**Product: four-axis palletizing robot arm, 500 kg class**

**Who needs it, and why**
- We build end-of-line machinery for feed, cement and beverage plants. Our customers stack whole pallet layers and want the arm from the same supplier as the conveyor.
- Plan: 150 a year.

**What it must do**
- Carry 500 kg, gripper included, at a reach of 3,150 mm.
- Handle layers of 1,200 x 1,000 mm, centred under the tool flange, and keep them level everywhere.
- Turn 180 degrees either way about the column, and 360 degrees either way at the gripper.
- Speeds: 70 deg/s for the column and both arm axes, 160 deg/s for the gripper.
- Return to a taught place within 1 mm.

**What it must fit**
- Tool flange: ISO 9409-1-200-6-M16.
- Supply: three-phase 400 V, 26.9 kW installed. The control cabinet is a separate project.
- Compressed air and 24 V signals for the gripper at the wrist.
- Foot no larger than 1,100 x 1,100 mm, held by M20 floor anchors.
- Robot no heavier than 2,500 kg. Truck forks of 120 x 50 mm must fit it.
- Delivered assembled.

**Safety and upkeep**
- Every arm axis holds its full load when power fails.
- Mechanical stops catch full load at full speed at both ends of the column's and both arms' travel.
- Dusty indoor halls, two shifts a day. Every arm joint can be greased without dismantling.

**Cost**
- Works cost of at most EUR 45,000, motors and gears included, cabinet excluded.

---

## What 500 kg at 3,150 mm asks for

The payload weighs 4,905 N. At full reach it tips the column with 4,905 × 3.15 = 15.5 kN m, or about 20 kN m with the links (estimate). Its inertia about the column is 500 × 3.15² = 4,960 kg m².

I choose a lower arm of 1,275 mm and a forearm of 1,335. The shoulder stands 290 ahead of the column and the flange 270 ahead of the wrist. With 165.8 degrees between the arms, shoulder and wrist are 2,590 apart, so the reach is 290 + 2,590 + 270 = 3,150 mm.

## Keeping weight off the elbow

| Question | Chosen | Rejected | What settles it |
|---|---|---|---|
| Elbow drive | At the shoulder, through crank and rod | At the elbow | About 140 kg of motor and reducer would add 140 × 9.81 × 1.275 = 1.8 kN m to the lower arm's drive |
| Level gripper | Two levelling rods and a triangle | A driven wrist pitch | It must hold 4,905 × 0.27 = 1.3 kN m; another 4.4 kW motor would break the 26.9 kW limit |
| Forearm | Aluminium | Iron with the same walls | Iron adds about 125 kg, or 1.6 kN m at the shoulder |
| Lower arm's balance | None | Spring | A spring would help the drive, but adds cost and a wearing part |
| Frames | Sand castings | Weldments | Hollow, curved links need many plates and fixtures; 150 sets a year repay patterns |

Crank and forearm tail are both 630 long, and the drive rod is as long as the lower arm, so the forearm follows the crank exactly. A counterweight behind the crank works against forearm and load.

## Four axes against their drives

**Column.** A 7.5 kW servo drives a 24:136 gear pair and a hollow 31:1 reducer, 175.7:1 in all. At 70 deg/s the motor turns at 2,050 rpm. The reducer allows 12 kN m at peak, which gives the payload alone 2.4 rad/s², and less with the links. The reducer's bearings carry the overturning moment; its maker is still to confirm them for those 20 kN m.

**Lower arm.** The same servo drives a 248:1 reducer rated at 7 kN m, with 17.5 at peak. With the arm level, the payload asks 4,905 × 1.275 = 6.3 kN m, and about 11.2 with the links (estimate). The motor then gives 11,200 / (248 × 0.8) = 56 N m of its 119 peak, above its continuous 48. The controller must slow this axis to 25 deg/s there and keep the cycle's mean torque under the reducer's rating. At the first front hole the bending stress from these weights is around 10 MPa (7.5 kN × 0.94 m over 0.7 × 10⁶ mm³).

**Forearm.** It has the same motor and reducer. The payload asks 4,905 × 1.335 = 6.5 kN m before the counterweight helps.

**Gripper.** A 4.4 kW servo and a 102:1 reducer give 1,600 N m rated. A full layer has 500 × (1.2² + 1.0²) / 12 = 102 kg m², which 1,600 N m brings to 160 deg/s in about 0.2 s.

Eighteen M16 screws hold each shoulder reducer's output. By friction they carry 18 × 106 kN × 0.10 × 0.11 m = 21 kN m, above the 17.5 peak. A spigot centres the link, and a dowel in a radial slot only sets its angle.

## The drive rod at full reach

At full reach the rod's lever about the elbow is only 630 × sin 14.2° = 155 mm. Payload, wrist and forearm ask about 8 kN m, so the rod pulls 52 kN. A straight rod of the same depth would hit the lower arm's root behind the hub, so it bows outward. The bow costs bending: 52 kN × 94 mm, plus the pull, gives about 45 MPa in its I section.

Its pins pass through both fork ears. A floating sleeve closes each pin's end, so bearing thrust stays out of the forks.

## Nine pivots without play

Each passive pivot has two opposed tapered roller bearings, in only two sizes. Shims or ground spacers set their preload, which serves repeatability. Lip seals face outward, so fresh grease pushes old grease and dust out. Each pivot has its own nipple.

The bearing between crank and lower arm is bought sealed. Closed all round, it couldn't be regreased, so I take the type with a groove and holes in its outer ring. A nipple on the lower arm's hub, reached from the front, feeds them through a way drilled 143 mm along the hub's far wall. Grease goes in slowly, so that the old grease passes the seals without pushing them out.

## Half a turn each way, and a stop

A fixed post would cost the column part of its 360 degrees. Mine swings 16.9 degrees either way before it holds, so the stop comes at 182 degrees. It is S355 and bends in a full-speed crash, then is renewed: 110 kN over 55 mm takes 6 kJ, against 5.5 kJ at full load and reach (estimates, to be proved by a crash test). Polyurethane blocks of 100 diameter catch the lower arm's rearward end and the forearm's upward end: 2.9 kJ in 50 mm and 1.2 kJ in 25 mm (estimate). The other buffers are for creep only.

## Materials and processes at 150 a year

| Pieces | Material | Process | What it asks of the shape |
|---|---|---|---|
| Base, turntable, motor plates, arm, crank, rods, triangle | Ductile iron | Sand casting, milling | 1.5° draft, 3 mm stock on faces, openings for cores |
| Forearm, wrist housing | A356-T6 | Sand casting, milling | The same; forearm walls of 15 |
| Counterweight | Cast steel | Solid casting | Compact block with a slot for the crank's tail; a tenth denser than iron |
| Pins, sleeves, journal | 42CrMo4 | Turning | Round steps; the pins' flanges are drilled |
| Column gears | 42CrMo4 at 300 HB | Hobbed last | No hardening, so no tooth grinding |
| Tool flange, cable tube, spacers, end plates | C45 | Turning | Round profiles |
| Caps | 6061-T6 | Turning | Press fit, edge for a blade |
| Shipping plate, panel; stop post | S235; S355 | Laser; plasma | Flat outlines |
| Shims, zero marks | Stainless 304 | Laser | Flat |
| Panel gasket | Foam | Die cutting | Flat |

Servos, reducers, bearings, seals, buffers, connectors and cable fittings are bought. Three equal large servos and two equal shoulder reducers keep their prices and spares down.

## Cables through a turning column

Leads enter at the base's rear panel, make a free loop inside the pedestal and rise through an 88.9 mm tube. At least 1 m hangs free, so half a turn twists them by 180 degrees a metre at most. Power, encoder, earth, air and signal leads run on inside both arms. They pass the elbow outside, in a free bow between two stands.

## Assembly and service

1. Turntable, column reducer and base are joined upside down, then set on the shipping plate.
2. Lower arm and crank go between the cheeks as one unit; reducers and motors follow from outside.
3. Forearm, drive rod, triangle and rear rod are pinned. The bench-built wrist and the upper rod come last.

The shoulder motors come off outward, the other two upward. A shoulder motor takes its axis's brake with it, so arm and forearm must be propped or slung first. Both wrist pins and the far elbow pin have a thread in their flange to draw them out.

## Check against the brief

The model doesn't yet have the changes named below: it still has only creep buffers where full-speed stops are missing, and no balancer on the lower arm.

| Target | Verdict |
|---|---|
| 500 kg at 3,150 mm | Reach met; load within every drive's peak, at reduced speed |
| Level load | Met by geometry; deflection to be tested |
| Turning ranges | Met: ±180 and ±360 degrees |
| Column, gripper speed | Met: motors at 2,050 and 2,720 of 3,000 rpm |
| Arm speeds | Missed at full load: 70 deg/s takes 2,890 rpm, where the lower arm, level and empty, already asks 25 N m; the motor's torque curve must still show up to which load either axis holds it. With full load the lower arm falls to 25. Question to the buyer before release: is that fast enough with full layers? If not, the lower arm needs a balancer, still to be sized, at more cost and upkeep |
| Within 1 mm | To be tested |
| Tool flange | Met: six M16 on a 200 mm circle, 125 mm pilot |
| 26.9 kW | Met: 3 × 7.5 + 4.4 |
| Air and signals | Met: outlet on the wrist |
| Foot, anchors | Met: 950 × 950 mm, eight M20 |
| 2,500 kg | Met by estimate: 2,210 kg without the shipping plate |
| Forks | They fit: pockets 152 × 84 mm; balance on the truck to be tested |
| Delivered assembled | Met: screwed to a 1,160 × 1,260 mm plate |
| Holding without power | Met: the worst case needs 11,200 / 248 = 45 of the brake's 73 N m |
| Full-speed stops | Missed in part: only creep buffers at the lower arm's forward end and where the elbow folds or straightens, and no stop of its own at the forearm's lower end. Before release all these ends need stops that catch full load at full speed; still to be worked out are the energy at each end, with load, weight and rotor, the buffers' travel, and room for them on turntable, arm and crank |
| Greasing, dust | Met: a nipple for each of the nine pivots, and one for the sealed bearing between crank and lower arm; nipples and drains on the shoulder reducers, plugged ports on the other two; seal life to be tested |
| EUR 45,000 | Not costed; served by castings, shared drives, two bearing sizes and unground gears. Needs prices for bought parts, castings and machining before release |

The unbalanced lower arm is cheaper and simpler, but slow with a full load; it stays open until the buyer has answered. Drive rod bearings see 26 kN each at full reach, so their life needs testing. The turntable is heavy where its front skirt ribs meet the deck; the first casting is to be examined there for shrinkage.

design.py (build123d, millimetres) builds the pieces and their assembly, and ends with product, the parts list, where each made piece names the folder of its shop programs. Its other words: bodies: what moves as one, the first standing still; joins: how the copies of a body hold; joints: a tree, each at 0 in the pose drawn; stops: copies that meet at the end of a range; loops: pins that close a linkage; couples: gears, screws, belts and cables; followers: pushed along until they touch; cables: drawn only; order: each copy with the way it comes from, and how far; show: about six seconds of the product at work; stands: false if it is held, hung or bolted down; mounted: what a wall, door or bench holds; pushed: stays until it is moved on; carries: the load of its use; yearly: how many are made in a year; spec: the ratings, loads, sizes and flows of such a product; drives: what moves each axis; tools: tool points with their payload. Part 1 of 5:

FILE: design.py
"""Four-axis palletizing robot: 500 kg at a reach of 3150 mm, on its shipping plate.

A link is drawn in its own frame: x along it, z along its pivots and toward the near side (the robot's right).
The base and the turntable are drawn upright, with z = 0 under the foot.
"""
import math
from collections import defaultdict, namedtuple
from functools import partial

from build123d import *


Arc = namedtuple("Arc", "x y r")  # in an outline: an arc about this centre; a plain (x, y, r) is a corner rounded to r
Bore = namedtuple("Bore", "name face d depth lead", defaults=[1])
Holes = namedtuple("Holes", "name face spots d depth tapped head reach point", defaults=[False, None, 0, 140])  # head: counterbore (d, depth); reach: a tapped or reamed hole is drilled on so far
Slot = namedtuple("Slot", "name face d depth")  # for a dowel of this diameter: close on its flanks, and free along the face's x
Bearing = namedtuple("Bearing", "bore outer width shoulder land seal abutment")  # tapered roller; land and seal: its lip seal's bore and width; abutment: the largest ring that clears its cage
Flange = namedtuple("Flange", "d thick circle count screw length")
Servo = namedtuple("Servo", "side length flange pilot circle screw screw_length shaft reach hub tap seat key encoder seams", defaults=[()])  # hub: the shaft's keyed length; tap: the thread in its end
Gear = namedtuple("Gear", "module teeth width")
InputGear = namedtuple("InputGear", "gear hub shank length screw_length")  # length: beyond the motor's shaft
Ring = namedtuple("Ring", "circle count screw length")

# ---- Axes
SHOULDER = (290, 745)  # forward of A1, above the foot
ARM_LENGTH = 1275
FOREARM_LENGTH = 1335
CRANK_LENGTH = 630
WRIST_REACH = 270
REAR_LEVER, REAR_LEVER_ANGLE = 510, 150
FRONT_LEVER, FRONT_LEVER_ANGLE = 560, 31
ARM_ANGLE, FOREARM_ANGLE = 105.5, -20  # as it stands, from the forward horizontal
PAYLOAD = 500
A1_RANGE, A4_RANGE = 180, 360
ARM_BACK, ARM_FORWARD = 40, 90  # from upright
FOREARM_UP, FOREARM_DOWN = 15, 115  # from level
ELBOW_LEAST = 25  # the controller keeps the angle between lower arm and forearm from this to 165.8, where the reach is full

# ---- Shop standards
DRAFT = 1.5
PRINT = 35  # how far a core stands out of its casting
CORE_STOCK = FACE_STOCK = 3
REAM_STOCK = 0.25
FIT = 0.03  # off a shaft that slides into its bore
WIDE_FIT = 0.05  # the same, above 200 across
PRESS = 0.09
KEY_GRIP = 0.03  # a keyway or a dowel's seat is this much under its key or dowel
SLOT_PLAY, SLOT_LEAD = 2, 0.5  # a spigot centres each reducer's output; its dowel only clocks it, in a slot that is so much longer toward the axis
EDGE_BREAK = 0.4  # on cut edges that a hand meets; round bosses and holes it is in the programs and isn't drawn
CUP_GRIP = 0.04  # a bearing's seat is this much under its outer ring
TOOLING_HOLE, TOOLING_SEAT = 6.6, (16, 6)  # holds a casting on the machine's table; the screw's head sinks under a machined face
PITCH = {3: 0.5, 4: 0.7, 5: 0.8, 6: 1, 8: 1.25, 10: 1.5, 12: 1.75, 16: 2, 20: 2.5}
TAP_DRILL = {3: 2.5, 4: 3.3, 5: 4.2, 6: 5, 8: 6.8, 10: 8.5, 12: 10.2, 16: 14, 20: 17.5}
CLEARANCE = {3: 3.4, 4: 4.5, 5: 5.5, 6: 6.6, 8: 9, 10: 11, 12: 13.5, 16: 17.5, 20: 22}
HEAD = {3: 5.5, 4: 7, 5: 8.5, 6: 10, 8: 13, 10: 16, 12: 18, 16: 24, 20: 30}
COUNTERBORE = {8: 15, 10: 18, 12: 20, 16: 26, 20: 33}
HEX_KEY = {3: 2.5, 4: 3, 5: 4, 6: 5, 8: 6, 10: 8, 12: 10, 16: 14, 20: 17}
DRILL_POINT, JIG_POINT = 140, 118
CORD, GROOVE_WIDTH, GROOVE_DEPTH = 3, 4, 2.4  # O-rings
PLUG, GREASE_WAY, GREASE_RING, GREASE_BLEED = 10, 8, 12, 3  # thread of plugs and nipples; a drain, the O-ring round it, and the way to a pivot's bearings

# ---- Pivots
SMALL = Bearing(50, 80, 20, 70, 60, 8, 57)  # 32010 X, seal 60 x 80 x 8
LARGE = Bearing(65, 100, 27, 88, 80, 10, 72)  # 33013, seal 80 x 100 x 10
SEAL_GAP = 2
SHIM, FLANGE_SHIM = 0.5, 0.46  # as drawn; each pivot's shim is chosen, or its spacer ground, to set its preload
RELIEF_DEPTH = 13  # under a cap's face: a valve lets old grease out of the room behind the outer bearing at 0.5 bar, which is 0.4 kN on the largest cap
ROD_FLANGE = Flange(116, 14, 92, 8, 8, 25)
FORK_FLANGE = Flange(116, 14, 92, 6, 8, 25)
ELBOW_FLANGE = Flange(150, 18, 120, 8, 10, 25)
EYE, ELBOW_BOSS = 124, 162
HOST, ROD_GAP, ROD_EYE, ROD_SPACER = 54, 2, 76, 6  # along a rod pin: its boss, a gap, the rod's eye, and the spacer between its bearings
EAR, FORK_GAP = 50, 3
PULLER = (12, 20)  # thread in a stub pin's flange, which draws it out
DRIVE_PIN_LAP, DRIVE_PIN_SCREW, DRIVE_SHIM, SLEEVE_GAP = 35, (16, 50), 40, 1  # a drive pin's end in its sleeve, its screw, the shim's bore, the gap under the sleeve's head
CAP, CAP_SPIGOT, PRY_EDGE = 8, 6, 1.5
SAFETY_WASHER = {8: (8.4, 13, 0.8), 12: (13, 18, 1), 16: (17, 24, 1.3)}  # ribbed; under a screw that sits alone on a shaft's end
ROD_PLATE, ELBOW_PLATE = (62, 8, 12, 30), (78, 10, 16, 35)  # end plate: diameter, thickness, screw, its length
REAR_ROD_PLANE, UPPER_ROD_PLANE = 354, 180

# ---- Drives
BIG_SERVO = Servo(180, 330, 22, 114.3, 200, 12, 40, 42, 79, 50, (12, 30), 50, (12, 8, 40), (76, 48))  # 7.5 kW, 48 N m, 119 N m peak
WRIST_SERVO = Servo(130, 238, 14, 110, 145, 8, 30, 28, 63, 36, (8, 25), 36, (8, 7, 28), (66, 36), (82, 104))  # 4.4 kW, 21 N m, 52 N m peak
# A1's wheels are hobbed last, in steel that is sold quenched and tempered to 300 HB, because the shop can't grind hardened teeth.
# Their flanks see 480 MPa at rated torque and 750 at peak, and last at 780
BIG_PINION, CENTRE_GEAR = Gear(3, 24, BIG_SERVO.hub), Gear(3, 136, 25)
SHOULDER_INPUT, A4_INPUT = InputGear(Gear(2.5, 12, 30), 62, 30, 73, 100), InputGear(Gear(1.5, 20, 18), 44, 28, 49, 70)  # come with their reducers, bored for the motor
BACKLASH = 0.15
BIG_WASHER = (56, 6, 12, 30)  # holds the pinion: diameter, thickness, screw, its length
A1_RATIO, SHOULDER_RATIO, A4_RATIO = 31, 248, 102  # of the reducers
A1_MOTOR_ANGLE = 126  # on the deck, behind the far cheek
A1_CASE, A1_CASE_LOW, A1_CASE_TOP = 510, 190, 253
A1_REGISTER, A1_PILOT, A1_SEAT, A1_SEAT_BOSS = 430, 200, 175, 400
A1_CASE_SCREWS, A1_OUTPUT_SCREWS, CENTRE_GEAR_SCREWS = Ring(474, 24, 12, 85), Ring(300, 16, 16, 55), Ring(170, 8, 10, 40)
CENTRE_GEAR_LEVEL, CENTRE_GEAR_BORE, CENTRE_GEAR_WEB = 334, 130, 295  # the last is the circle of its windows
TUBE, TUBE_BORE, TUBE_LOW, TUBE_TOP = 100, 88.9, A1_SEAT - 8, 414
TUBE_FLANGE, TUBE_RING = Flange(138, 8, 122, 6, 6, 16), 104  # under the reducer, on an O-ring
TUBE_SEAL, TUBE_BOSS = (125, 12), 160
CHEEK = 160
NEAR_CHEEK, FAR_CHEEK = 300, -340  # outer faces
SHOULDER_FLANGE, SHOULDER_FLANGE_THICK, SHOULDER_REGISTER, SHOULDER_OUTPUT, SHOULDER_DEPTH = 400, 18, 330, 280, 170
SHOULDER_SCREWS, SHOULDER_SCREW_STEP = Ring(372, 32, 12, 55), 9  # four groups of eight
SHOULDER_BOLTS = Ring(220, 20, 16, 180)  # through the reducer into its link; two of the places are the dowel's and the drain's
OUTPUT_DOWEL, OUTPUT_DOWEL_ANGLE = (16, 32), 45  # the drain lies opposite
OUTPUT_RECESS, OUTPUT_BOSS, OUTPUT_RINGS = 6, 310, (188, 250)  # O-rings inside and outside those bolts
OUTPUT_THREAD, ARM_HUB_WALL = (28, 32), 52  # tapped and drilled depth; grease stands in these holes, and 10 of the lower arm's hub and 7 of the crank's stay under the drill's point
MOTOR_PLATE, MOTOR_PLATE_BOSS, MOTOR_PLATE_HIGH, MOTOR_PLATE_SPIGOT, MOTOR_PLATE_SINK = 20, 240, 82, 310, 7
PLUG_CIRCLE = 282
JOURNAL, JOURNAL_SEAT, JOURNAL_BOSS, CRANK_BEARING, CRANK_BEARING_CORE = 85, 50, 130, (65, 120, 38), 108  # spherical roller bearing 22213, sealed
JOURNAL_FLOAT = 1  # the reducers locate arm and crank; the bearing between them floats, aligns itself, and has C4 play for the spigots' offset
A4_FLANGE, A4_FLANGE_THICK, A4_REGISTER, A4_CASE, A4_DEPTH, A4_PILOT = 288, 14, 230, 224, 94, 110
A4_DRUM, DRUM_BORE, DRUM_SKIRT = 248, 230, 68  # the tool flange turns round the reducer's case
A4_DOWEL, A4_DOWEL_ANGLE, A4_DRAIN_ANGLE = (10, 20), 60, 180  # on the output screws' circle
A4_CASE_SCREWS, A4_OUTPUT_SCREWS = Ring(266, 12, 10, 35), Ring(160, 12, 10, 30)
TOOL_THICK, TOOL_PILOT, TOOL_SCREWS, TOOL_DOWEL = 24, (125, 8), Ring(200, 6, 16, 0), 12  # screws, pilot and dowel of ISO 9409-1-200-6-M16

# ---- Shipping plate and base
PLATE, PLATE_THICK, PLATE_CORNER = (1160, 1260), 19.05, 4
BLOCK, BLOCK_AT, BLOCK_SCREW, BLOCK_PITCH = (140, 69.85, 31.75), (-511, 275), (12, 30), 90  # flat bar; locates the foot on the plate
FOOT, FOOT_CORNER, FOOT_THICK, FOOT_WEB = 950, 110, 44, 36
SLOT_FROM, SLOT_TO, SLOT_HIGH = 60, 250, 12
FOOT_BOLT, FOOT_ANCHOR, FOOT_SINK = (420, 320), 20, (48, 24)  # holes for eight floor anchors, sunk for washer, nut and socket
FOOT_DOWEL, FOOT_DOWELS = (20, 30), [(-370, -370), (370, 370)]  # reamed from below, for the floor plate's dowels
FOOT_SCREW, FOOT_WASHER = (16, 40), (17, 30, 3)  # through the same holes into the plate
PEDESTAL_TOP, PEDESTAL_HIGH, PEDESTAL_FOOT, PEDESTAL_WALL, PEDESTAL_ROOF = 262, 171, 328, 20, 145
ROOF_RING = (240, 360)  # under the heads of the reducer's screws
POCKET_LENGTH, POCKET_INNER, POCKET_HIGH, POCKET_WALL = 300, 305, 143, 15
BOX_REAR, BOX_WIDTH, BOX_HIGH, BOX_MOUTH = -345, 450, 136, (380, 62)
BOX_MIDDLE = 90
# The post is A1's stop. The turntable's lug tips it over either way until its tail lies on the pocket's wall, so that A1 has its 180 degrees and is stopped at 182.
# It bears the drive's peak (41 kN, 250 MPa) unharmed. In a crash at full load, reach and speed (5.5 kJ with the rotor) both its tapers bend, at 110 kN over 55 mm; it is then renewed
POST_AT, POST_PIVOT, POST_THICK = 292, 128, 31.75
POST_TIP, POST_NECK, POST_HUB, POST_WAIST, POST_TAIL = (14, 160, 4), (27, 40, 80), Arc(0, 0, 38), (26, -36, 80), Arc(0, -100, 15)
POST_POCKET, POST_POCKET_AT, POST_DRAIN, POST_PIN, POST_PLAY = (34, 88), POST_AT + 1, (40, 16), (25, 80), 0.5
POST_BLOCK, POST_BOSS = (248, 72), (238, 30)  # in the pedestal, round the pocket and round the pin's end: back and half width
POST_PLUG, POST_PLUG_AT, POST_SQUEEZE, POST_SCREW = (6.5, 12), (25, -5), 1.5, (8, 10)  # a set screw presses the plug on the post, and the post on the pocket's wall
GUSSET = [(22, 378, 70, 40), (108, 334, 61, 26), (138, 333, 59, 24)]  # level, front, half width, corner
GUSSET_EAR = (26, 158)  # round the pin: half width and top
BASE_BLEND = 12
A1_MARK_ANGLE, DRAIN_PAD, DRAIN_LEVEL, A1_DRAIN = 150, 278, 160, (178, 22)  # behind the pedestal: A1's zero pointer and its drain
BASE_TOOLING = [(x, y) for x in (-420, 420) for y in (-150, 150)]

# ---- Turntable
SKIRT_LOW, SKIRT_TOP, SKIRT_FLANGE, SKIRT_WALL, SKIRT_RIBS, SKIRT_RIB = 262, 300, 38, 230, 12, 28
DECK_LOW, DECK_TOP, MOTOR_SEAT, DECK_PAD, DECK_PAD_CORNER = 373, 403, 406, 94, 15
GEAR_ROOM = 424
HOUSING = 430
CHEEK_WALL, CHEEK_STEP, POST_INNER = 24, 4, 225
CHEEK_EDGE, CHEEK_BEVEL = 6, 3  # the near cheek's edges are rounded; the far one's are bevelled
CHEEK_FRONT, CHEEK_REAR, POST_REAR, POST_FRONT, BEAM_TOP = 300, -15, -168, -72, 940
TALL_WINDOW = [(POST_FRONT, DECK_TOP + 2, 6), (-20, DECK_TOP + 2, 6), (-20, 482, 60), (26, 580, 40), (26, 790, 25), (POST_FRONT, 790, 25)]
CABLE_WINDOW = (72, 492, 66, 60)
CHEEK_BOSSES = [(x, z) for x in (135, 275) for z in (432, 512)]
LIFTING_EYE, LIFTING_EYE_THICK, LIFTING_EYE_STEP = Arc(320, 1032, 48), 48, 18
EYE_FOOT = [(264, 963, 18), (225, 935, 8), (400, 908, 8), (374, 944, 30)]  # it flares into the housing
BUFFER, BUFFER_TIP, BUFFER_LEAN, BUFFER_SPREAD, BUFFER_GAP = (40, 40), (146, -224), 27, 45, 4  # the tip from the shoulder; the gap with the lower arm level
# At full load and speed A2 brings 2.9 kJ into its rearward stop, with rotor and weight, and A3 1.2 kJ into its upward one: the buffers take that in 50 and 25 mm, at 20 MPa at most
A2_BUFFER, A3_BUFFER, BIG_STUD = (100, 100), (100, 60), (16, 25)
A2_STOP_RADIUS, A2_STOP_ANGLE, A2_STOP_LEVEL = 275, 243, 90  # from the shoulder, and along it
A2_LUG, A2_ANVIL = [(150, -115, 4), (320, -38, 12), (320, 0, 4), (150, 0, 4)], 30  # on the lower arm's hub: a gusset in line with its wall, and the thickness of the plate that meets the buffer
A3_STOP_AT, A3_STOP_LEVEL = 505, 20  # along and across the crank's underside
A2_OVERRUN, A3_OVERRUN = 1, 0.5  # they meet their buffers so many degrees past the range
A1_LUG, A1_LUG_REACH = [(-9, 255, 5), (9, 255, 5), (22, 295, 30), (23, 385, 0), (-23, 385, 0), (-22, 295, 30)], 308  # on the rear rib; meets the post
CHEEK_LEDGE, CHEEK_LUG = (-176, 95), (425, 565, 36, 22)  # the deck's edge along the near cheek; a boss inside the far one: place, diameter, height
MARK, MARK_CORNER, MARK_ANGLE, A3_MARK_ANGLE = (36, 14, 3.04), 2, 36, 85  # A3's marks lie behind the lower arm
POINTER, POINTER_LEVEL, POINTER_SPOTS = (108, *MARK[1:]), 198, [(-47, 0), (-36, 0)]  # it ends under the stop lug's path
TURNTABLE_TOOLING = [*CHEEK_BOSSES[:2], CHEEK_BOSSES[3]]  # drilled out to the bracket holes afterwards
LUG_RIM, LUG_ANGLE = 63, 45  # where a cast lug is milled off the anchor's eye
DECK_TOOLING_RADIUS, DECK_TOOLING_ANGLES = 277, (159, 171, 189, 201, 219, 231)  # between the rear ribs
DECK_PORTS = [(120, -95), (120, 95)]

# ---- Lower arm
ARM_HUB, ARM_WALL, ARM_EDGE = 203, 16, 22
ARM_SIDE = [Arc(0, 0, ARM_HUB), (890, -ARM_HUB, 600), (1200, -142, 300), Arc(ARM_LENGTH, -10, 108), (1000, 84, 600), (290, 47, 220)]
ARM_PLAN = [(-300, -108, 0), (200, -108, 200), (330, -120, 200), (960, -120, 120), (1130, -157, 120), (1500, -157, 0),
            (1500, 157, 0), (1130, 157, 120), (960, 120, 120), (330, 120, 200), (190, 132, 200), (-300, 132, 0)]
ARM_NEAR, ARM_FAR, ARM_FAR_BOSS, PRONG_FACE = 136, -112, 170, 163
CROTCH, FOOT_OPENING = 1040, 32
ARM_HOLES, ARM_HOLE = (336, 585, 834), 128
ARM_BOSS, ARM_BOSS_FACE, ARM_BOSS_SINK, ARM_BOSS_BLEND = Arc(1062, -42, 43), 160, (58, 8), 10
CROTCH_HOLE = (-60, -36, 70)  # holds the arm's core: across, level, diameter
CROTCH_RELIEF = (1008, 66)  # for the forearm's tail at full reach
ARM_MARK_LEVEL = 114
ARM_TOOLING, PRONG_SEAT = [(-170, 50), (-170, -50)], (22, 8)
ARM_DRAIN_LEVEL = 106
ELBOW_BUFFER, OPEN_BUFFER, FOLDED_BUFFER = (40, 25), (664, -73), (378, -71)  # on the far half of the arm's back, for the forearm's tail and for the crank
ARM_CLIPS = [(ARM_HOLES[0], 22), (ARM_HOLES[1], 34)]  # pads inside the back wall, each behind a front hole

# ---- Forearm
FOREARM_WALL, FOREARM_EDGE, FOREARM_FACE = 15, 20, 95
FOREARM_SIDE = [Arc(-CRANK_LENGTH, 0, 64), (-230, 35, 200), Arc(0, 0, 90), (205, 128, 230), (1060, -56, 500), Arc(FOREARM_LENGTH, 0, 73),
                (1165, 58, 400), (270, 284, 400), (-225, 286, 520)]
FOREARM_PLAN = [(-800, -91, 0), (300, -91, 900), (1090, -80, 150), (1250, -91, 150), (1500, -91, 0),
                (1500, 91, 0), (1250, 91, 150), (1090, 80, 150), (300, 91, 900), (-800, 91, 0)]
FOREARM_HOLES = [(440, 238, 105), (765, 158, 95), (1035, 90, 80)]
TAIL_SLOT = -410
FOREARM_TOOLING, NOSE_TOOLING = [(-470, 70), (-125, 60)], [(FOREARM_LENGTH - 67, 0)]

# ---- Crank, counterweight and drive rod
DRIVE_EYE = 94
CRANK_HUB, CRANK_FACE, CRANK_INNER, CRANK_BOSS, CRANK_HALF, CRANK_UNDER, CRANK_FLOOR = 195, -176, -127, -116, 92, 135, 105
CRANK_SIDE = [(212, -62, 20), (CRANK_LENGTH, -66, 300), (958, -78, 20), (958, 95, 15), (722, 95, 15), (700, CRANK_UNDER - 10, 25), (570, CRANK_UNDER, 200), (400, CRANK_UNDER, 200), (212, 112, 20)]
CRANK_PLAN = [(150, -168, 0), (288, -168, 30), (335, -CRANK_HALF, 30), (1000, -CRANK_HALF, 0), (1000, CRANK_HALF, 0), (370, CRANK_HALF, 120), (215, -110, 40), (150, -110, 0)]
CRANK_RELIEF = [(200, -80, 4), (310, -80, 4), (200, 42, 4)]  # for the lower arm when the elbow is folded
CRANK_POCKET = [(330, -50, 12), (430, -50, 0), (430, 50, 0), (392, 50, 40)]  # the fork's slot runs out behind the neck
CRANK_NECK = [(248, -118, 12), (276, -128, 12), (324, -50, 30), *CRANK_POCKET[1:3], (380, 50, 40)]  # the hollow of the neck, a closed box with walls of 30 and more
CRANK_ANVIL = [(345, -58, 0), (345, -62, 0), (400, -84, 4), (412, -58, 0)]  # meets the arm's buffer when the elbow is folded
TONGUE_TOP, TONGUE_SEAT, TONGUE_FROM, TONGUE_TO, SEAT_HALF = 45, 100, 805, 915, 66
WEIGHT_SCREWS, WEIGHT_SCREW, WEIGHT_PAD = [(u, n) for u in (830, 890) for n in (-26, 26)], (20, 70), 38
WEIGHT_HALF, WING_HALF, WEIGHT_SLOT, WEIGHT_LEDGE = 200, 328, 97, 152
WEIGHT_SIDE = [(712, -24, 20), (972, -70, 20), (962, 120, 100), (885, 305, 60), (828, 344, 20), (764, 358, 20), (738, 185, 100)]
WING_ROOT = [(741, 196, 15), (956, 52, 15), (945, 150, 60), (878, 302, 40), (824, 339, 15), (769, 352, 15)]
WING_TIP = [(706, 184, 12), (900, 104, 12), (892, 165, 60), (848, 302, 40), (802, 356, 12), (726, 374, 12)]
LEDGE_AT, LEDGE_ANGLE, WEIGHT_EYES = (848, -39), -100, (240, 116)  # a step in the top, and the pitch of the four lifting holes in it
WING_BLEND = 25
CRANK_TOOLING, EAR_TOOLING, TONGUE_TOOLING = [(-152, 85), (-152, -85)], [(505, 70), (770, -10)], [(775, -25), (775, 25), (940, 0)]
DRIVE_ROD_HALF, DRIVE_ROD_BOW = 44, (35, 152)
DRIVE_ROD_KNEE = 275

# ---- Triangle, levelling rods and wrist
TRIANGLE_INNER, TRIANGLE_PARTING, TRIANGLE_FACE, TRIANGLE_RIM = 226, 268, 284, 14
TRIANGLE_HUB, TRIANGLE_HUB_INNER, TRIANGLE_HUB_OUTER, TRIANGLE_NOTCH, TRIANGLE_WAIST = 160, 184, 322, (25, 195, 90), (425, 186, 400)
TRIANGLE_SPACER, TRIANGLE_PAD = 43, 262  # between the hub's bearings; the back of the plate round the rear pivot
HUB_TOOLING, HUB_BLEND = [(-47, 47), (47, 47)], 12
REAR_ROD, UPPER_ROD = (70, 44, ()), (54, 36, (185, 1150))  # depth, width, cross ribs
ROD_FLANGE_WALL, ROD_WEB = 10, 14
ROD_TOOLING = 36.5  # outward and to each side from an eye, under its cap
WRIST_FACE, WRIST_HUB, WRIST_RING = 146, 150, 288
WRIST_LOW, WRIST_TOP, WRIST_PAD, WRIST_ROOF = -113, -45, 69, 28
RATING_PAD = (148, 76, 54)  # in front of the ring: from the axis, width, height
WRIST_WINDOW = [Arc(186, -4, 38), Arc(325, -17, 26), Arc(402, 167, 35)]
WRIST_CAP = 28
WRIST_PORTS = [(-92, 0), (92, 0)]
OUTLET_AT, CLIP_AT, FITTING_PITCH = (180, -69), (86, -52), 52  # on the far ear: air and signals for the gripper, and the harness clip
OUTLET_FOOT, CLIP_FOOT, CLIP_HIGH, WRIST_EARTH = 6, 6, 32, (-22, 122)

# ---- Connector panel
PANEL, PANEL_THICK, GASKET, GASKET_SQUEEZE = (430, 88), 6.35, 6, 2  # the foam keeps drips off the sockets; the pedestal drains through the foot's slots
GASKET_MOUTH, PANEL_SLEEVE = (380, 58), 7  # sleeves in the foam take the screws' force
PANEL_SCREWS = [(x, y) for x in (-204, -68, 68, 204) for y in (-37, 37)]
SOCKETS, SOCKET_CUT, SOCKET_SCREWS = (-125, -5), (86, 35), (103, 32)  # heavy-duty connector, size 16 B
BOARD, BOARD_AT, BOARD_HOLES, BOARD_THICK, STANDOFF = (96, 52), 143, (86, 42), 1.6, 12
BOARD_PLUG, CELL_AT, CELL_PEGS = (-38, 0), (-6, 12), (10.425, 27.375)  # the cell holders' own pegs
COVER, COVER_AT, COVER_WALL, COVER_EAR, COVER_SCREWS = (120, 62, 36), 137, 2, 3, [(0, -36.5), (0, 36.5)]  # the cells are outside the panel, under this
LEAD_AT, LEAD_HOLE = (85, 0), 8
AIR_AT, AIR_THREAD, SOCKET_DEPTH = (65, -13), 16, 20
PANEL_EARTHS = [(65, 19), (162, -14), (162, 14)]  # a screw and a lug for each conductor: from the socket, to the base, to the turntable

# ---- Harness
LANE = 30  # the cables' circle in the tube
LANES = {"A1 power": (16, 125), "A1 encoder": (8, 165), "A2 power": (16, 255), "A2 encoder": (8, 295), "A3 power": (16, 85), "A3 encoder": (8, 52),
         "power": (12, 20), "encoder": (8, 205), "tool": (8, 352), "air": (10, 325), "earth": (4, 228)}  # diameter, angle
CLAMP_PITCH, CLAMP_FOOT, CLAMP_HIGH, CLAMP_BORE, CLAMP_SCREW = 300, 14, 24, 78, (8, 35)
POWER, SIGNAL = SOCKETS
PORTS = {"A2 power": (POWER - 28, 0), "power": (POWER - 9, 0), "A3 power": (POWER + 9, 0), "A1 power": (POWER + 28, 0), "A2 encoder": (SIGNAL - 30, 7), "encoder": (SIGNAL - 18, -7),
         "tool": (SIGNAL - 6, 7), "A1 encoder": (SIGNAL + 6, -7), "A3 encoder": (SIGNAL + 18, 7), "air": AIR_AT, "earth": (92, 14)}  # where each leaves the panel
BAR_LEGS, BAR_WIDTH, BAR_FROM, BAR_TO, BAR_SCREW, BASE_EARTH_PORT = [(-175, 0), (115, 0)], 44, 55, 71, (5, 70), (92, -14)  # the strain relief behind the panel
LOOP_AT, LOOP_RADIUS, LOOP_BEND, LOOP_LEVEL = 105, 90, 85, 70  # A1's free loop in the pedestal: its turn ahead of the axis, its bend up into the tube, its height
INSERT_GRIP, BUSH_BORE = 1.6, 80
GLAND, GLAND_PITCH, GLAND_NECK, GLAND_HOLE = (84, 58, 6), 68, (46, 24), 50  # a screwed flange, and a neck that lines the cored hole
PAD_EDGE = 2  # the cast round on the rims of the harness's pads
ARM_GLAND, FOREARM_ENTRY, FOREARM_EXIT = (790, -75, -124, 30), (365, 177, -95, -13), (1090, 11, -85, -13)  # cast pads on the far walls: place, level, heading
ARM_STAND, FOREARM_STAND, STAND_HIGH, STAND_LENGTH = (915, -3, -124, 30), (245, 200, -100, 0), 105, 40
# Between the stands, 700 of free harness bows over the elbow, outside the far prong: through the elbow's whole range it bends to a radius of 150 at least, 12 diameters
# of its thickest lead. The 465 between the forearm and the wrist's clip bend to 95, 8 diameters
ELBOW_BOW = [((1156, 56, -220), (1, -0.16, 0.04)), ((1334, -78, -210), (0.42, -1, 0.04))]  # place and heading, on the lower arm
WRIST_BOW = [((-133, -3, -245), (1, -0.66, 0.05))]  # on the wrist
BUNDLE = {"power": (11, 0), "encoder": (0, -11), "tool": (0, 11), "air": (-11, 0), "earth": (0, 0)}  # to the wrist: the place in a gland
DECK_EARTHS = [(-72, -108), (-45, -135)]  # from the panel, and on to the wrist
ROOF_EARTH_ANGLE, EARTH_SCREW, PANEL_EARTH_SCREW = 213.75, (6, 12), (6, 8)

RED, RED_SHEATH, BLACK_SHEATH, EARTH_SHEATH = "#d0302a paint", "#d0302a plastic", "black rubber", "green plastic"


# ======== Shapes that many pieces share
def polar(length, angle, start=(0, 0)):
    return (start[0] + length * math.cos(math.radians(angle)), start[1] + length * math.sin(math.radians(angle)))


def spots(circle, count, first=0):
    return [polar(circle / 2, first + 360 * k / count) for k in range(count)]


def corners(width, height):
    return [(a * width / 2, b * height / 2) for a, b in ((-1, -1), (1, -1), (1, 1), (-1, 1))]


def box(x0, y0, x1, y1, r=0):
    return [(x0, y0, r), (x1, y0, r), (x1, y1, r), (x0, y1, r)]


def face_at(at, level, way=1):
    """A face square to a link's pivots; its z points out of the metal."""
    return Plane((at[0], at[1], level), x_dir=(1, 0, 0), z_dir=(0, 0, way))


def moved(frame, face):
    return Plane(frame.location * face.location)


def spun(frame, angle):
    return Plane(frame.location * Rot(0, 0, angle))


def flipped(face, level=0):
    return moved(face, face_at((0, 0), level, -1))


def leaning(at, angle):
    """In a side view: a face through this point that looks toward this angle, its x along the pivots."""
    return Plane((*at, 0), x_dir=(0, 0, 1), z_dir=(*polar(1, angle), 0))


def arm_back(u, level):
    """On the lower arm's back, which is drafted from its middle."""
    (u1, v1, _), (u0, v0, _) = ARM_SIDE[-2:]
    slope, draft = (v1 - v0) / (u1 - u0), math.tan(math.radians(DRAFT))
    return Plane((u, v0 + slope * (u - u0) - draft * abs(level) * math.hypot(1, slope), level), z_dir=(-slope, 1, math.copysign(draft, level)))


def outline(nodes, inset=0):
    """A face bounded by arcs and their tangents, anticlockwise."""
    radii = [n.r if isinstance(n, Arc) else 0 for n in nodes]
    ways = [math.atan2(b[1] - a[1], b[0] - a[0]) - math.asin((rb - ra) / math.dist(a[:2], b[:2]))
            for a, b, ra, rb in zip(nodes, nodes[1:] + nodes[:1], radii, radii[1:] + radii[:1])]
    left = lambda way: Vector(-math.sin(way), math.cos(way))
    bends = []
    for node, come, go in zip(nodes, ways[-1:] + ways, ways):
        centre, r = Vector(node[0], node[1]), node[2]
        if isinstance(node, Arc):
            turn = (go - come) % math.tau
        else:
            turn = (go - come + math.pi) % math.tau - math.pi
            r = math.copysign(r, turn)
            r = r if r * (r - inset) > 0 else inset
            centre += (left(come) + left(go)) * (r / (1 + math.cos(turn)))
        bends.append([centre - left(come + turn * f) * (r - inset) for f in (0, 0.5, 1)])
    edges = []
    for bend, following in zip(bends, bends[1:] + bends[:1]):
        if (bend[0] - bend[2]).length > 1e-6:
            edges.append(Edge.make_three_point_arc(*bend))
        edges.append(Edge.make_line(bend[2], following[0]))
    return Face(Wire(edges))


def turned(profile, on=Plane.XY):
    """A solid of revolution about z from (r, z) corners; a third number rounds the corner."""
    with BuildPart() as part:
        revolve(Plane.XZ * outline([(*p, 0)[:3] for p in profile]), Axis.Z)
    return part.part.moved(on.location)


def rod(d, low, high, on=Plane.XY, bore=0):
    return turned([(bore / 2, low), (d / 2, low), (d / 2, high), (bore / 2, high)], on)


def prism(nodes, low, high, on=Plane.XY, inset=0):
    with BuildPart() as part:
        extrude(Plane.XY.offset(low) * outline(nodes, inset), high - low, dir=(0, 0, 1))
    return part.part.moved(on.location)


def slab(nodes, low, high, parting=0, edge=0, inset=0, draft=DRAFT, on=Plane.XY, ease=fillet):
    """A cast slab: widest at the parting, drafted from there, its edges rounded or bevelled."""
    with BuildPart() as part:
        for height, way in ((high - parting, 1), (parting - low, -1)):
            if height > 0:
                with BuildPart(mode=Mode.PRIVATE) as half:
                    extrude(outline(nodes, inset), height, taper=draft)
                    if edge:
                        ease(half.edges().group_by(Axis.Z)[-1], edge)
                add((half.part if way > 0 else half.part.mirror(Plane.XY)).moved(Pos(0, 0, parting)))
    return part.part.moved(on.location)


def drafted(d, level, parting=0):
    """What is left of a boss's diameter at this level."""
    return d - 2 * abs(level - parting) * math.tan(math.radians(DRAFT))


def boss(at, d, low, high, parting=0, on=Plane.XY):
    """A round cast boss, drafted from the parting."""
    levels = [low, parting, high] if low < parting < high else [low, high]
    wall = [(drafted(d, z, parting) / 2, z) for z in levels]
    return turned([(0, low), *wall, (0, high)], moved(on, face_at(at, 0)))


def bore_core(at, d, low, high, on=Plane.XY):
    """The core of a bore, with a tapered print at each end."""
    r = d / 2
    return turned([(0, low - PRINT), (r - 3, low - PRINT), (r, low - 5), (r, high + 5), (r - 3, high + PRINT), (0, high + PRINT)], moved(on, face_at(at, 0)))


def beam(side, plan, edge, inset=0, draft=DRAFT):
    """A link's body: its side view, drafted from the middle, cut to its plan view, with the long edges rounded."""
    with BuildPart() as part:
        add(slab(side, -200, 200, inset=inset, draft=draft))
        add(prism(plan, -500, 500, Plane.XZ, inset), mode=Mode.INTERSECT)
        flanks = [e for f in part.faces() if abs(f.normal_at().Z) > 0.3 for e in f.edges()]
        fillet([e for e in flanks if flanks.count(e) == 1], edge)
    return part.part


def blended(body, feature, r, above=-math.inf):
    """The two as one casting, with a fillet where they meet above this level."""
    with BuildPart() as part:
        add([body, feature])
        fillet([e for e in new_edges(body, feature, combined=part.part) if e.center().Z > above], r)
    return part.part


def pilot_depth(holes):
    return holes.reach or holes.depth + (3 * PITCH[holes.d] if holes.tapped else 0)


def slot_room(f):
    """A dowel's slot with its lead-in."""
    with BuildPart() as part:
        with BuildSketch():
            SlotCenterToCenter(SLOT_PLAY, f.d + FIT)
        extrude(amount=f.depth)
        with BuildSketch(Plane.XY.offset(-SLOT_LEAD)):
            SlotCenterToCenter(SLOT_PLAY, f.d + FIT + 4 * SLOT_LEAD)
        extrude(amount=3 * SLOT_LEAD, taper=45)
    return part.part.moved(flipped(f.face).location)


def cutters(features):
    """What boring, slotting, drilling and tapping take away."""
    tools = []
    for f in features:
        r = f.d / 2
        if isinstance(f, Slot):
            tools.append(slot_room(f))
            continue
        if isinstance(f, Bore):
            mouth = [(r, -f.lead), (r + f.lead, 0), (r + f.lead, 1)] if f.lead else [(r, 1)]
            tools.append(turned([(0, -f.depth), (r, -f.depth), *mouth, (0, 1)], f.face))
            continue
        core, floor = TAP_DRILL[f.d] / 2 if f.tapped else r - REAM_STOCK * bool(f.reach), -pilot_depth(f)
        thread = [(core, -f.depth), (r, -f.depth)] if core < r else []
        mouth = [(r, -f.head[1]), (f.head[0] / 2, -f.head[1]), (f.head[0] / 2, 1)] if f.head else [(r, 1)]
        hole = turned([(0, floor - core / math.tan(math.radians(f.point / 2))), (core, floor), *thread, *mouth, (0, 1)])
        tools += [hole.moved(f.face.location * Pos(*spot)) for spot in f.spots]
    return tools


def tooling_holes(face, places, depth):
    return Holes("tooling holes", face, places, TOOLING_HOLE, depth)


def tooling_pair(near, far, places, depth, on=Plane.XY):
    """Tooling holes in line through both walls of a casting."""
    return [tooling_holes(on.offset(near), places, depth), tooling_holes(flipped(on, far), [(x, -y) for x, y in places], depth)]


def sunk_holes(face, places, depth, stock=FACE_STOCK, seat=TOOLING_SEAT):
    """Tooling holes in a machined face, where a cap or a flange covers them."""
    raw = face.offset(stock)
    return [Holes("tooling seats", raw, places, seat[0], seat[1] + stock, point=JIG_POINT), tooling_holes(raw, places, depth + stock)]


def sunk_pair(near, far, places, depth, seat=TOOLING_SEAT):
    return [*sunk_holes(face_at(ORIGIN, near), places, depth, seat=seat), *sunk_holes(face_at(ORIGIN, far, -1), [(x, -y) for x, y in places], depth, seat=seat)]


def ear_faces(at, level):
    return [face_at(at, way * level, way) for way in (1, -1)]


def radial(at, r, angle, level=0):
    """A face on the rim of a boss, looking outward; its x lies along the pivots."""
    return moved(Plane.XY.offset(level), leaning(polar(r, angle, at), angle))


def grease_port(face, reach=0):
    """Takes a nipple or a plug."""
    return Holes("grease port", face, [ORIGIN], PLUG, 9, True, reach=reach, point=JIG_POINT)


def nipple_way(face, depth):
    """From a nipple or a relief valve into a pivot's bore."""
    return [grease_port(face), Holes("grease way", face.offset(-12), [ORIGIN], GREASE_BLEED, depth - 10)]


def seat_depth(bearing):
    return bearing.seal + SEAL_GAP + bearing.width


def bearing_seats(name, at, half, bearing):
    return [Bore(f"{name} bearing seat", face_at(at, way * half, way), bearing.outer - CUP_GRIP, seat_depth(bearing)) for way in (1, -1)]


def flange_spots(flange):
    return spots(flange.circle, flange.count, 180 / flange.count)


def pin_seat(name, face, bearing, flange, depth):
    """The bore and the tapped holes that take a flanged pin."""
    return [Bore(f"{name} pin bore", face, bearing.land, depth + 1),
            Holes(f"{name} pin screws", face, flange_spots(flange), flange.screw, flange.length - 2, True)]


def through_seat(name, at):
    """A drive pin's flange is screwed to the far ear; its sleeve floats in the near one."""
    near, far = ear_faces(at, DRIVE_EAR_FACE)
    return [pin_seat(name, near, SMALL, FORK_FLANGE, EAR)[0], *pin_seat(name, far, SMALL, FORK_FLANGE, EAR)]


def far_pad(u, v, level, heading):
    """A face on a link's far wall; its x lies along the harness."""
    return spun(face_at((u, v), level, -1), -heading)


def cast_pad(face, length, width):
    return slab(box(-length / 2 - 4, -width / 2 - 4, length / 2 + 4, width / 2 + 4, 8), -18, 0, -18, PAD_EDGE, draft=5, on=face)


def gland_core(face):
    r = GLAND_HOLE / 2
    return turned([(0, -40), (r, -40), (r, 2), (r - 3, PRINT), (0, PRINT)], face)


def output_seat(face, rim, drain_depth):
    """Where a shoulder reducer's output is centred, clocked and bolted; its old grease leaves by a plug in the hub's rim, that far under the face."""
    floor = face.offset(-OUTPUT_RECESS)
    return [Bore("reducer recess", face, SHOULDER_OUTPUT, OUTPUT_RECESS),
            Holes("reducer bolts", floor, OUTPUT_SPOTS, SHOULDER_BOLTS.screw, OUTPUT_THREAD[0], True, reach=OUTPUT_THREAD[1], point=JIG_POINT),
            Slot("dowel slot", spun(moved(floor, face_at(OUTPUT_DOWEL_SPOT, 0)), OUTPUT_DOWEL_ANGLE), OUTPUT_DOWEL[0], OUTPUT_DOWEL[1] / 2 + 2),
            Holes("grease way", floor, [OUTPUT_DRAIN_SPOT], GREASE_WAY, drain_depth - OUTPUT_RECESS, point=JIG_POINT),
            grease_port(output_drain(face, rim, drain_depth), rim - SHOULDER_BOLTS.circle / 2 + 2)]


def output_drain(face, rim, depth):
    return moved(face, radial(ORIGIN, rim, OUTPUT_DOWEL_ANGLE + 180, -depth))


def motor_seat(face, servo, depth):
    thread = servo.screw_length - servo.flange + 3
    return [Bore("motor pilot", face, servo.pilot, depth + 1),
            Holes("motor screws", face, spots(servo.circle, 4, 45), servo.screw, thread, True, reach=thread + 2 * PITCH[servo.screw], point=JIG_POINT)]


REAR_PIVOT, FRONT_PIVOT = polar(REAR_LEVER, REAR_LEVER_ANGLE), polar(FRONT_LEVER, FRONT_LEVER_ANGLE)
ANCHOR = polar(REAR_LEVER, REAR_LEVER_ANGLE, SHOULDER)
ORIGIN, ARM_END, FOREARM_END, TAIL, CRANK_END = (0, 0), (ARM_LENGTH, 0), (FOREARM_LENGTH, 0), (-CRANK_LENGTH, 0), (CRANK_LENGTH, 0)
A1_MOTOR = polar(BIG_PINION.module * (BIG_PINION.teeth + CENTRE_GEAR.teeth) / 2, A1_MOTOR_ANGLE)
REAR_HOST_FACE = REAR_ROD_PLANE - ROD_EYE / 2 - ROD_GAP
ANCHOR_BACK, ANCHOR_HOST = REAR_HOST_FACE - HOST, HOST - ROD_FLANGE.thick  # the anchor pin's flange completes its boss
TRIANGLE_HOST_FACE, WRIST_HOST_FACE = UPPER_ROD_PLANE + ROD_EYE / 2 + ROD_GAP, UPPER_ROD_PLANE - ROD_EYE / 2 - ROD_GAP
DRIVE_GAP, FOREARM_GAP = DRIVE_EYE / 2 + FORK_GAP, FOREARM_FACE + FORK_GAP  # half the width between a fork's ears
DRIVE_EAR_FACE, WRIST_EAR_FACE = DRIVE_GAP + EAR, FOREARM_GAP + EAR
SIDE = Plane.XZ  # the turntable's side view
SHOULDER_SPOTS = [polar(SHOULDER_SCREWS.circle / 2, 45 + 90 * group + (k - 3.5) * SHOULDER_SCREW_STEP) for group in range(4) for k in range(SHOULDER_SCREWS.count // 4)]
A1_CASE_SPOTS = spots(*A1_CASE_SCREWS[:2], 180 / A1_CASE_SCREWS.count)
FOOT_BOLTS = [(a * x, b * y) for a in (-1, 1) for b in (-1, 1) for x, y in (FOOT_BOLT, FOOT_BOLT[::-1])]
OUTPUT_PLACES = spots(*SHOULDER_BOLTS[:2], OUTPUT_DOWEL_ANGLE)
OUTPUT_DOWEL_SPOT, OUTPUT_DRAIN_SPOT = OUTPUT_PLACES[::SHOULDER_BOLTS.count // 2]
OUTPUT_SPOTS = [spot for spot in OUTPUT_PLACES if spot not in (OUTPUT_DOWEL_SPOT, OUTPUT_DRAIN_SPOT)]
POST_FRAME = Plane((POST_AT, 0, POST_PIVOT), x_dir=(0, 1, 0), z_dir=(1, 0, 0))
POST_PIN_FACE = POST_FRAME.offset(GUSSET[1][1] - POST_AT)
POST_TILT = math.degrees(math.asin((POST_POCKET[1] / 2 - POST_TAIL.r) / -POST_TAIL.y))
A1_MARK_FRAME = spun(Plane.XY, A1_MARK_ANGLE)
A1_POINTER = moved(A1_MARK_FRAME, radial(ORIGIN, DRAIN_PAD, 0, POINTER_LEVEL))
A1_DRAIN_FACE = moved(A1_MARK_FRAME, radial((0, A1_DRAIN[1]), DRAIN_PAD, 0, DRAIN_LEVEL))
A1_MARK = spun(moved(A1_MARK_FRAME, radial(ORIGIN, SKIRT_LOW + 4, 0, A1_CASE_TOP + 2 + MARK[0] / 2)), 180)
PANEL_FACE = Plane((BOX_REAR, 0, BOX_MIDDLE), x_dir=(0, -1, 0), z_dir=(-1, 0, 0))
BUFFER_FACE = moved(SIDE, leaning((SHOULDER[0] + BUFFER_TIP[0], SHOULDER[1] + BUFFER_TIP[1]), 90 - BUFFER_LEAN)).offset(-BUFFER[1])
BUFFER_SPOTS = [(-BUFFER_SPREAD, 0), (BUFFER_SPREAD, 0)]
A2_STOP_SEAT = leaning(polar(A2_STOP_RADIUS, A2_STOP_ANGLE, SHOULDER), A2_STOP_ANGLE - 90).offset(-A2_BUFFER[1])
A2_STOP_FACE = moved(SIDE.offset(A2_STOP_LEVEL), A2_STOP_SEAT)
A3_STOP_FACE = moved(spun(moved(SIDE, face_at(SHOULDER, A3_STOP_LEVEL)), 180 + FOREARM_UP + A3_OVERRUN), leaning((A3_STOP_AT, CRANK_UNDER + A3_BUFFER[1]), -90))
OPEN_BUFFER_FACE, FOLDED_BUFFER_FACE = arm_back(*OPEN_BUFFER), arm_back(*FOLDED_BUFFER)
CRANK_ANGLE = FOREARM_ANGLE + 180
CHEEK_FACES = [moved(SIDE, face_at(SHOULDER, NEAR_CHEEK)), moved(SIDE, face_at(SHOULDER, FAR_CHEEK, -1))]
CHEEK_MARK = spun(moved(SIDE.offset(NEAR_CHEEK - CHEEK + MARK[0] / 2 + 2), leaning(polar(HOUSING / 2 + 4, MARK_ANGLE, SHOULDER), MARK_ANGLE)), 180)
ARM_MARK = moved(Plane.XY.offset(ARM_MARK_LEVEL), leaning(polar(HOUSING / 2 + 4, MARK_ANGLE - ARM_ANGLE), MARK_ANGLE - ARM_ANGLE))
FAR_CHEEK_MARK = moved(SIDE, radial(SHOULDER, HOUSING / 2 + 4, A3_MARK_ANGLE, FAR_CHEEK + CHEEK - MARK[0] / 2 - 2))
CRANK_MARK = spun(radial(ORIGIN, HOUSING / 2 + 4, A3_MARK_ANGLE - CRANK_ANGLE, FAR_CHEEK + CHEEK + MARK[0] / 2 + 2), 180)
WRIST_MARK = Plane((WRIST_REACH, WRIST_LOW + 6, WRIST_FACE + 2), x_dir=(0, -1, 0), z_dir=(0, 0, 1))
OUTLET_FACE, CLIP_FACE, FITTING_SPOTS = face_at(OUTLET_AT, -WRIST_FACE, -1), face_at(CLIP_AT, -WRIST_FACE, -1), spots(FITTING_PITCH, 2, 90)
ARM_GLAND_FACE, ARM_STAND_FACE, FOREARM_STAND_FACE = far_pad(*ARM_GLAND), far_pad(*ARM_STAND), far_pad(*FOREARM_STAND)
ENTRY_FACE, EXIT_FACE, GLAND_SPOTS = spun(far_pad(*FOREARM_ENTRY), 180), far_pad(*FOREARM_EXIT), spots(GLAND_PITCH, 2)
ARM_CLIP_FACES = [spun(leaning(at, -90), -90) for at in ARM_CLIPS]
CLIP_PAD = box(-13, -FITTING_PITCH / 2 - 9, 13, FITTING_PITCH / 2 + 9, 5)
CLAMP_SPOTS = spots(CLAMP_PITCH, 2, 90)
DECK_CLAMP = face_at(ORIGIN, DECK_TOP)
ROOF_EARTH = flipped(spun(face_at(polar(A1_OUTPUT_SCREWS.circle / 2, ROOF_EARTH_ANGLE), PEDESTAL_ROOF), ROOF_EARTH_ANGLE))
MARK_SPOTS = [(-13, 0), (-4, 0)]
A4_TOP = Plane((WRIST_REACH, WRIST_TOP, 0), x_dir=(1, 0, 0), z_dir=(0, 1, 0))
A4_UNDER = flipped(A4_TOP, WRIST_LOW - WRIST_TOP)
RING_EARTH = spun(moved(A4_TOP, face_at(WRIST_EARTH, -4)), 180)
TONGUE_FACE = Plane((0, TONGUE_TOP, 0), x_dir=(1, 0, 0), z_dir=(0, -1, 0))


def finished(skin, cores, features):
    """A casting as it leaves the machines."""
    with BuildPart() as part:
        add(skin)
        for tool in cores:
            add(tool, mode=Mode.SUBTRACT)
        for feature in features:
            add(cutters([feature]), mode=Mode.SUBTRACT)
    return part.part

# ======== Castings: each has its skin (with stock on the faces that are machined), its cores and its machined features
def pedestal():
    """The cone, with the post's gusset and the fork pockets blended into it, and the connector box."""
    cone = turned([(0, 14), (PEDESTAL_FOOT + 80, 14), (PEDESTAL_FOOT + 80, 25), (PEDESTAL_FOOT + 4, FOOT_THICK + 2, 50), (PEDESTAL_TOP, PEDESTAL_HIGH, 10), (0, PEDESTAL_HIGH)])
    with BuildPart() as gusset:
        loft([Plane.XY.offset(level) * outline(box(230, -half_width, front, half_width, corner)) for level, front, half_width, corner in GUSSET], ruled=True)
    body, low = blended(cone, gusset.part, BASE_BLEND), 20
    for way in (1, -1):
        side, lean = FOOT / 2 - 2, math.tan(math.radians(DRAFT)) * (POCKET_HIGH - low)
        section = [(way * 220, low, 0), (way * side, low, 0), (way * (side - lean), POCKET_HIGH, 16), (way * 220, POCKET_HIGH, 0)]
        body = blended(body, prism(section[::way], -POCKET_LENGTH / 2, POCKET_LENGTH / 2, Plane.YZ), BASE_BLEND, FOOT_WEB - 10)
    return body + slab(box(BOX_REAR - 20, -BOX_WIDTH / 2 - 3, -100, BOX_WIDTH / 2 + 3, 12), 20, BOX_HIGH, 20, edge=6)


def base_skin(stock=0):
    half, cut = FOOT / 2, FOOT / 2 - FOOT_CORNER
    edge = [(half, -cut), (half, cut), (cut, half), (-cut, half), (-half, cut), (-half, -cut), (-cut, -half), (cut, -half)]
    with BuildPart() as part:
        add(slab([(x, y, 30) for x, y in edge], SLOT_HIGH, FOOT_THICK, SLOT_HIGH, edge=5))
        add(slab([(x, y, 30) for x, y in edge], -stock, SLOT_HIGH, SLOT_HIGH))
        hollow = slab([(SLOT_TO, -25, 8), (half + 40, -SLOT_TO - 40, 8), (half + 40, SLOT_TO + 40, 8), (SLOT_TO, 25, 8)], FOOT_WEB, 60, 60, draft=8)
        channel = slab(box(-half - 20, SLOT_FROM, half + 20, SLOT_TO, 5), -10, SLOT_HIGH, -10, draft=5)
        add([hollow.rotate(Axis.Z, a) for a in range(0, 360, 90)], mode=Mode.SUBTRACT)  # between the diagonal pads
        for a in range(0, 360, 90):
            add(channel.rotate(Axis.Z, a), mode=Mode.SUBTRACT)
        add([pedestal(), boss(ORIGIN, A1_SEAT_BOSS, PEDESTAL_HIGH - 5, A1_SEAT + stock, PEDESTAL_HIGH)])
        add(prism(box(BOX_REAR - PRINT, -BOX_WIDTH / 2 - 10, BOX_REAR, BOX_WIDTH / 2 + 10), FOOT_THICK + 0.5, BOX_HIGH + 5), mode=Mode.SUBTRACT)
        add(slab(box(240, -22, half - 4, 22, 8), 20, FOOT_THICK, 20, edge=5, draft=4))  # front rib
        add(slab(box(250, -GUSSET_EAR[0], GUSSET[2][1] - 0.5, GUSSET_EAR[0], 10), POST_PIVOT, GUSSET_EAR[1], POST_PIVOT, edge=6))
        add(prism(box(240, -14, DRAIN_PAD, A1_DRAIN[1] + 16, 5), BOX_HIGH - 10, PEDESTAL_HIGH - 1, A1_MARK_FRAME))
    return part.part


def base_cores(stock=0):
    inner, outer = (d / 2 for d in ROOF_RING)
    with BuildPart() as room:
        add(turned([(0, -PRINT), (PEDESTAL_FOOT - PEDESTAL_WALL - 4, -PRINT), (PEDESTAL_FOOT - PEDESTAL_WALL, SLOT_HIGH), (PEDESTAL_FOOT - PEDESTAL_WALL - 1, FOOT_THICK, 30),
                    (PEDESTAL_TOP - 8, PEDESTAL_ROOF + 5, 15), (outer + 5, PEDESTAL_ROOF + 5), (outer - stock, PEDESTAL_ROOF - stock), (inner + stock, PEDESTAL_ROOF - stock), (inner - 5, PEDESTAL_ROOF + 5), (0, PEDESTAL_ROOF + 5)]))
        add(slab(box(-400, POCKET_WALL + 1 - POCKET_INNER, 400, POCKET_INNER - POCKET_WALL - 1), -100, 200, SLOT_HIGH), mode=Mode.INTERSECT)
        add(slab(box(POST_BLOCK[0], -POST_BLOCK[1], 340, POST_BLOCK[1], 12), -PRINT - 1, PEDESTAL_HIGH, PEDESTAL_HIGH, draft=0.75), mode=Mode.SUBTRACT)
        add(slab(box(POST_BOSS[0], -POST_BOSS[1], 320, POST_BOSS[1], 10), POST_PIVOT - 24, PEDESTAL_HIGH, PEDESTAL_HIGH, draft=0.75), mode=Mode.SUBTRACT)
        add(prism(box(-POST_POCKET[0] / 2, -POST_POCKET[1] / 2, POST_POCKET[0] / 2, POST_POCKET[1] / 2, 1), -PRINT, GUSSET_EAR[1] + PRINT, face_at((POST_POCKET_AT, 0), 0)))
        add(prism(box(POST_BOSS[0], -POST_DRAIN[0] / 2, POST_AT, POST_DRAIN[0] / 2), -PRINT, POST_DRAIN[1]))  # the pocket drains into the pedestal
        add(bore_core(ORIGIN, A1_PILOT - 2 * CORE_STOCK, PEDESTAL_ROOF, A1_SEAT))
        add(prism(box(-BOX_MOUTH[0] / 2, -BOX_MOUTH[1] / 2, BOX_MOUTH[0] / 2, BOX_MOUTH[1] / 2, 10), -190, 10, PANEL_FACE))
    reach = POCKET_LENGTH / 2 + PRINT
    sleeves = [prism(box(min(way * POCKET_INNER, way * (FOOT / 2 - POCKET_WALL - 3)), FOOT_THICK + 2, max(way * POCKET_INNER, way * (FOOT / 2 - POCKET_WALL - 3)),
                         POCKET_HIGH - POCKET_WALL + 2, 6), -reach, reach, Plane.YZ) for way in (1, -1)]
    return [room.part, *sleeves]


BASE_CUTS = [
    tooling_holes(face_at(ORIGIN, FOOT_THICK + 1), BASE_TOOLING, FOOT_THICK),
    Bore("reducer pilot", face_at(ORIGIN, A1_SEAT), A1_PILOT, A1_SEAT - PEDESTAL_ROOF - 4),
    Holes("reducer screws", face_at(ORIGIN, A1_SEAT), spots(*A1_OUTPUT_SCREWS[:2]), CLEARANCE[A1_OUTPUT_SCREWS.screw], A1_SEAT - PEDESTAL_ROOF + 1),
    Holes("post pin", POST_PIN_FACE, [ORIGIN], POST_PIN[0] - KEY_GRIP, POST_PIN[1] + 3, point=JIG_POINT),
    Holes("foot dowels", face_at(ORIGIN, 0, -1), FOOT_DOWELS, *FOOT_DOWEL, reach=FOOT_DOWEL[1] + 2),
    Holes("foot screws", face_at(ORIGIN, FOOT_THICK), FOOT_BOLTS, CLEARANCE[FOOT_ANCHOR], FOOT_THICK + 1, head=FOOT_SINK),
    Holes("panel screws", PANEL_FACE, PANEL_SCREWS, 5, 14, True),
    Holes("pointer screws", A1_POINTER, POINTER_SPOTS, 4, 8, True),
    Holes("friction screw", POST_PIN_FACE, [POST_PLUG_AT], POST_SCREW[0], 18, True, reach=26),
    Holes("grease way", A1_MARK_FRAME.offset(A1_SEAT), [A1_DRAIN], GREASE_WAY, A1_SEAT - DRAIN_LEVEL, point=JIG_POINT),
    grease_port(A1_DRAIN_FACE, DRAIN_PAD - A1_DRAIN[0]),
    Holes("earth screw", ROOF_EARTH, [ORIGIN], EARTH_SCREW[0], 14, True),
]


def make_base():
    return finished(base_skin(), base_cores(), BASE_CUTS)


NEAR_SIDE = [(POST_REAR, DECK_LOW, 12), (CHEEK_FRONT, DECK_LOW, 25), Arc(*SHOULDER, HOUSING / 2), (185, BEAM_TOP, 40), (-10, BEAM_TOP, 25), Arc(*ANCHOR, EYE / 2 + 4), (POST_REAR, 920, 30)]
FAR_SIDE = [(CHEEK_REAR, DECK_LOW, 12), (CHEEK_FRONT, DECK_LOW, 25), Arc(*SHOULDER, HOUSING / 2), (CHEEK_REAR, 560, 150)]


def cheek(side, face_level, stock):
    """One wall of the turntable, in the side view: the reducer's housing on a flanged plate, hollow toward the middle."""
    way = 1 if face_level > 0 else -1
    inner, outer = face_level - way * CHEEK, face_level - way * CHEEK_STEP
    housing = face_at(SHOULDER, face_level, way)
    x, z, wide, high = CABLE_WINDOW
    windows = [box(x - wide / 2, z - high / 2, x + wide / 2, z + high / 2, 14)]
    ease, edge = (fillet, CHEEK_EDGE) if way > 0 else (chamfer, CHEEK_BEVEL)
    with BuildPart() as part:
        add(slab(side, *sorted((inner, outer)), inner, edge, draft=1.1, ease=ease))
        hollow = slab(side, *sorted((inner - way, outer - way * CHEEK_WALL)), inner - way, inset=CHEEK_WALL + 1, draft=0.75)
        add(hollow - boss(ORIGIN, HOUSING - 10, -CHEEK - 5, 0, on=housing), mode=Mode.SUBTRACT)
        if way > 0:  # the post that anchors the rear levelling rod
            windows.append(TALL_WINDOW)
            add(prism(box(-300, 300, 55, 1200), inner - 1, POST_INNER), mode=Mode.SUBTRACT)
            add(slab([(POST_FRONT + 6, 815, 12), (70, 815, 12), (135, BEAM_TOP - 20, 12), (POST_FRONT + 6, BEAM_TOP - 20, 12)], outer - 8, outer + 1, outer + 1, draft=20), mode=Mode.SUBTRACT)
            add(rod(EYE + 16, POST_INNER - 5, ANCHOR_BACK + 2, face_at(ANCHOR, 0)), mode=Mode.SUBTRACT)
            add(boss(ANCHOR, EYE - 3, ANCHOR_BACK, ANCHOR_BACK + ANCHOR_HOST + stock, ANCHOR_BACK))
            add(slab(box(CHEEK_LEDGE[0], DECK_LOW - 1, CHEEK_LEDGE[1], DECK_TOP, 12), POST_INNER + 10, outer + 3, POST_INNER + 10, CHEEK_BEVEL, draft=1, ease=chamfer))
        else:
            x, z, d, high = CHEEK_LUG
            add(boss((x, z), d, inner - 20, inner + high, inner))
        add(turned([(0, -20), (SHOULDER_FLANGE / 2 + 3.5, -20), (SHOULDER_FLANGE / 2 + 3, stock), (0, stock)], housing))
        add([slab(window, *sorted((outer + way, outer - way * 30)), outer + way) for window in windows], mode=Mode.SUBTRACT)
        add([boss(at, 34, *sorted((outer - way * 10, outer + way * 3)), outer - way * 10) for at in CHEEK_BOSSES])
        eye, eye_face = LIFTING_EYE, outer - way * LIFTING_EYE_STEP
        add(slab([*EYE_FOOT[1:], eye, EYE_FOOT[0]], *sorted((eye_face, eye_face - way * LIFTING_EYE_THICK)), eye_face - way * LIFTING_EYE_THICK / 2, edge, ease=ease))
        add(turned([(0, -60), (17, -60), (16, -LIFTING_EYE_THICK / 2), (16.5, -12), (30, -8), (33, 1), (0, 1)], face_at(eye, eye_face, way)), mode=Mode.SUBTRACT)
    return part.part.moved(SIDE.location)
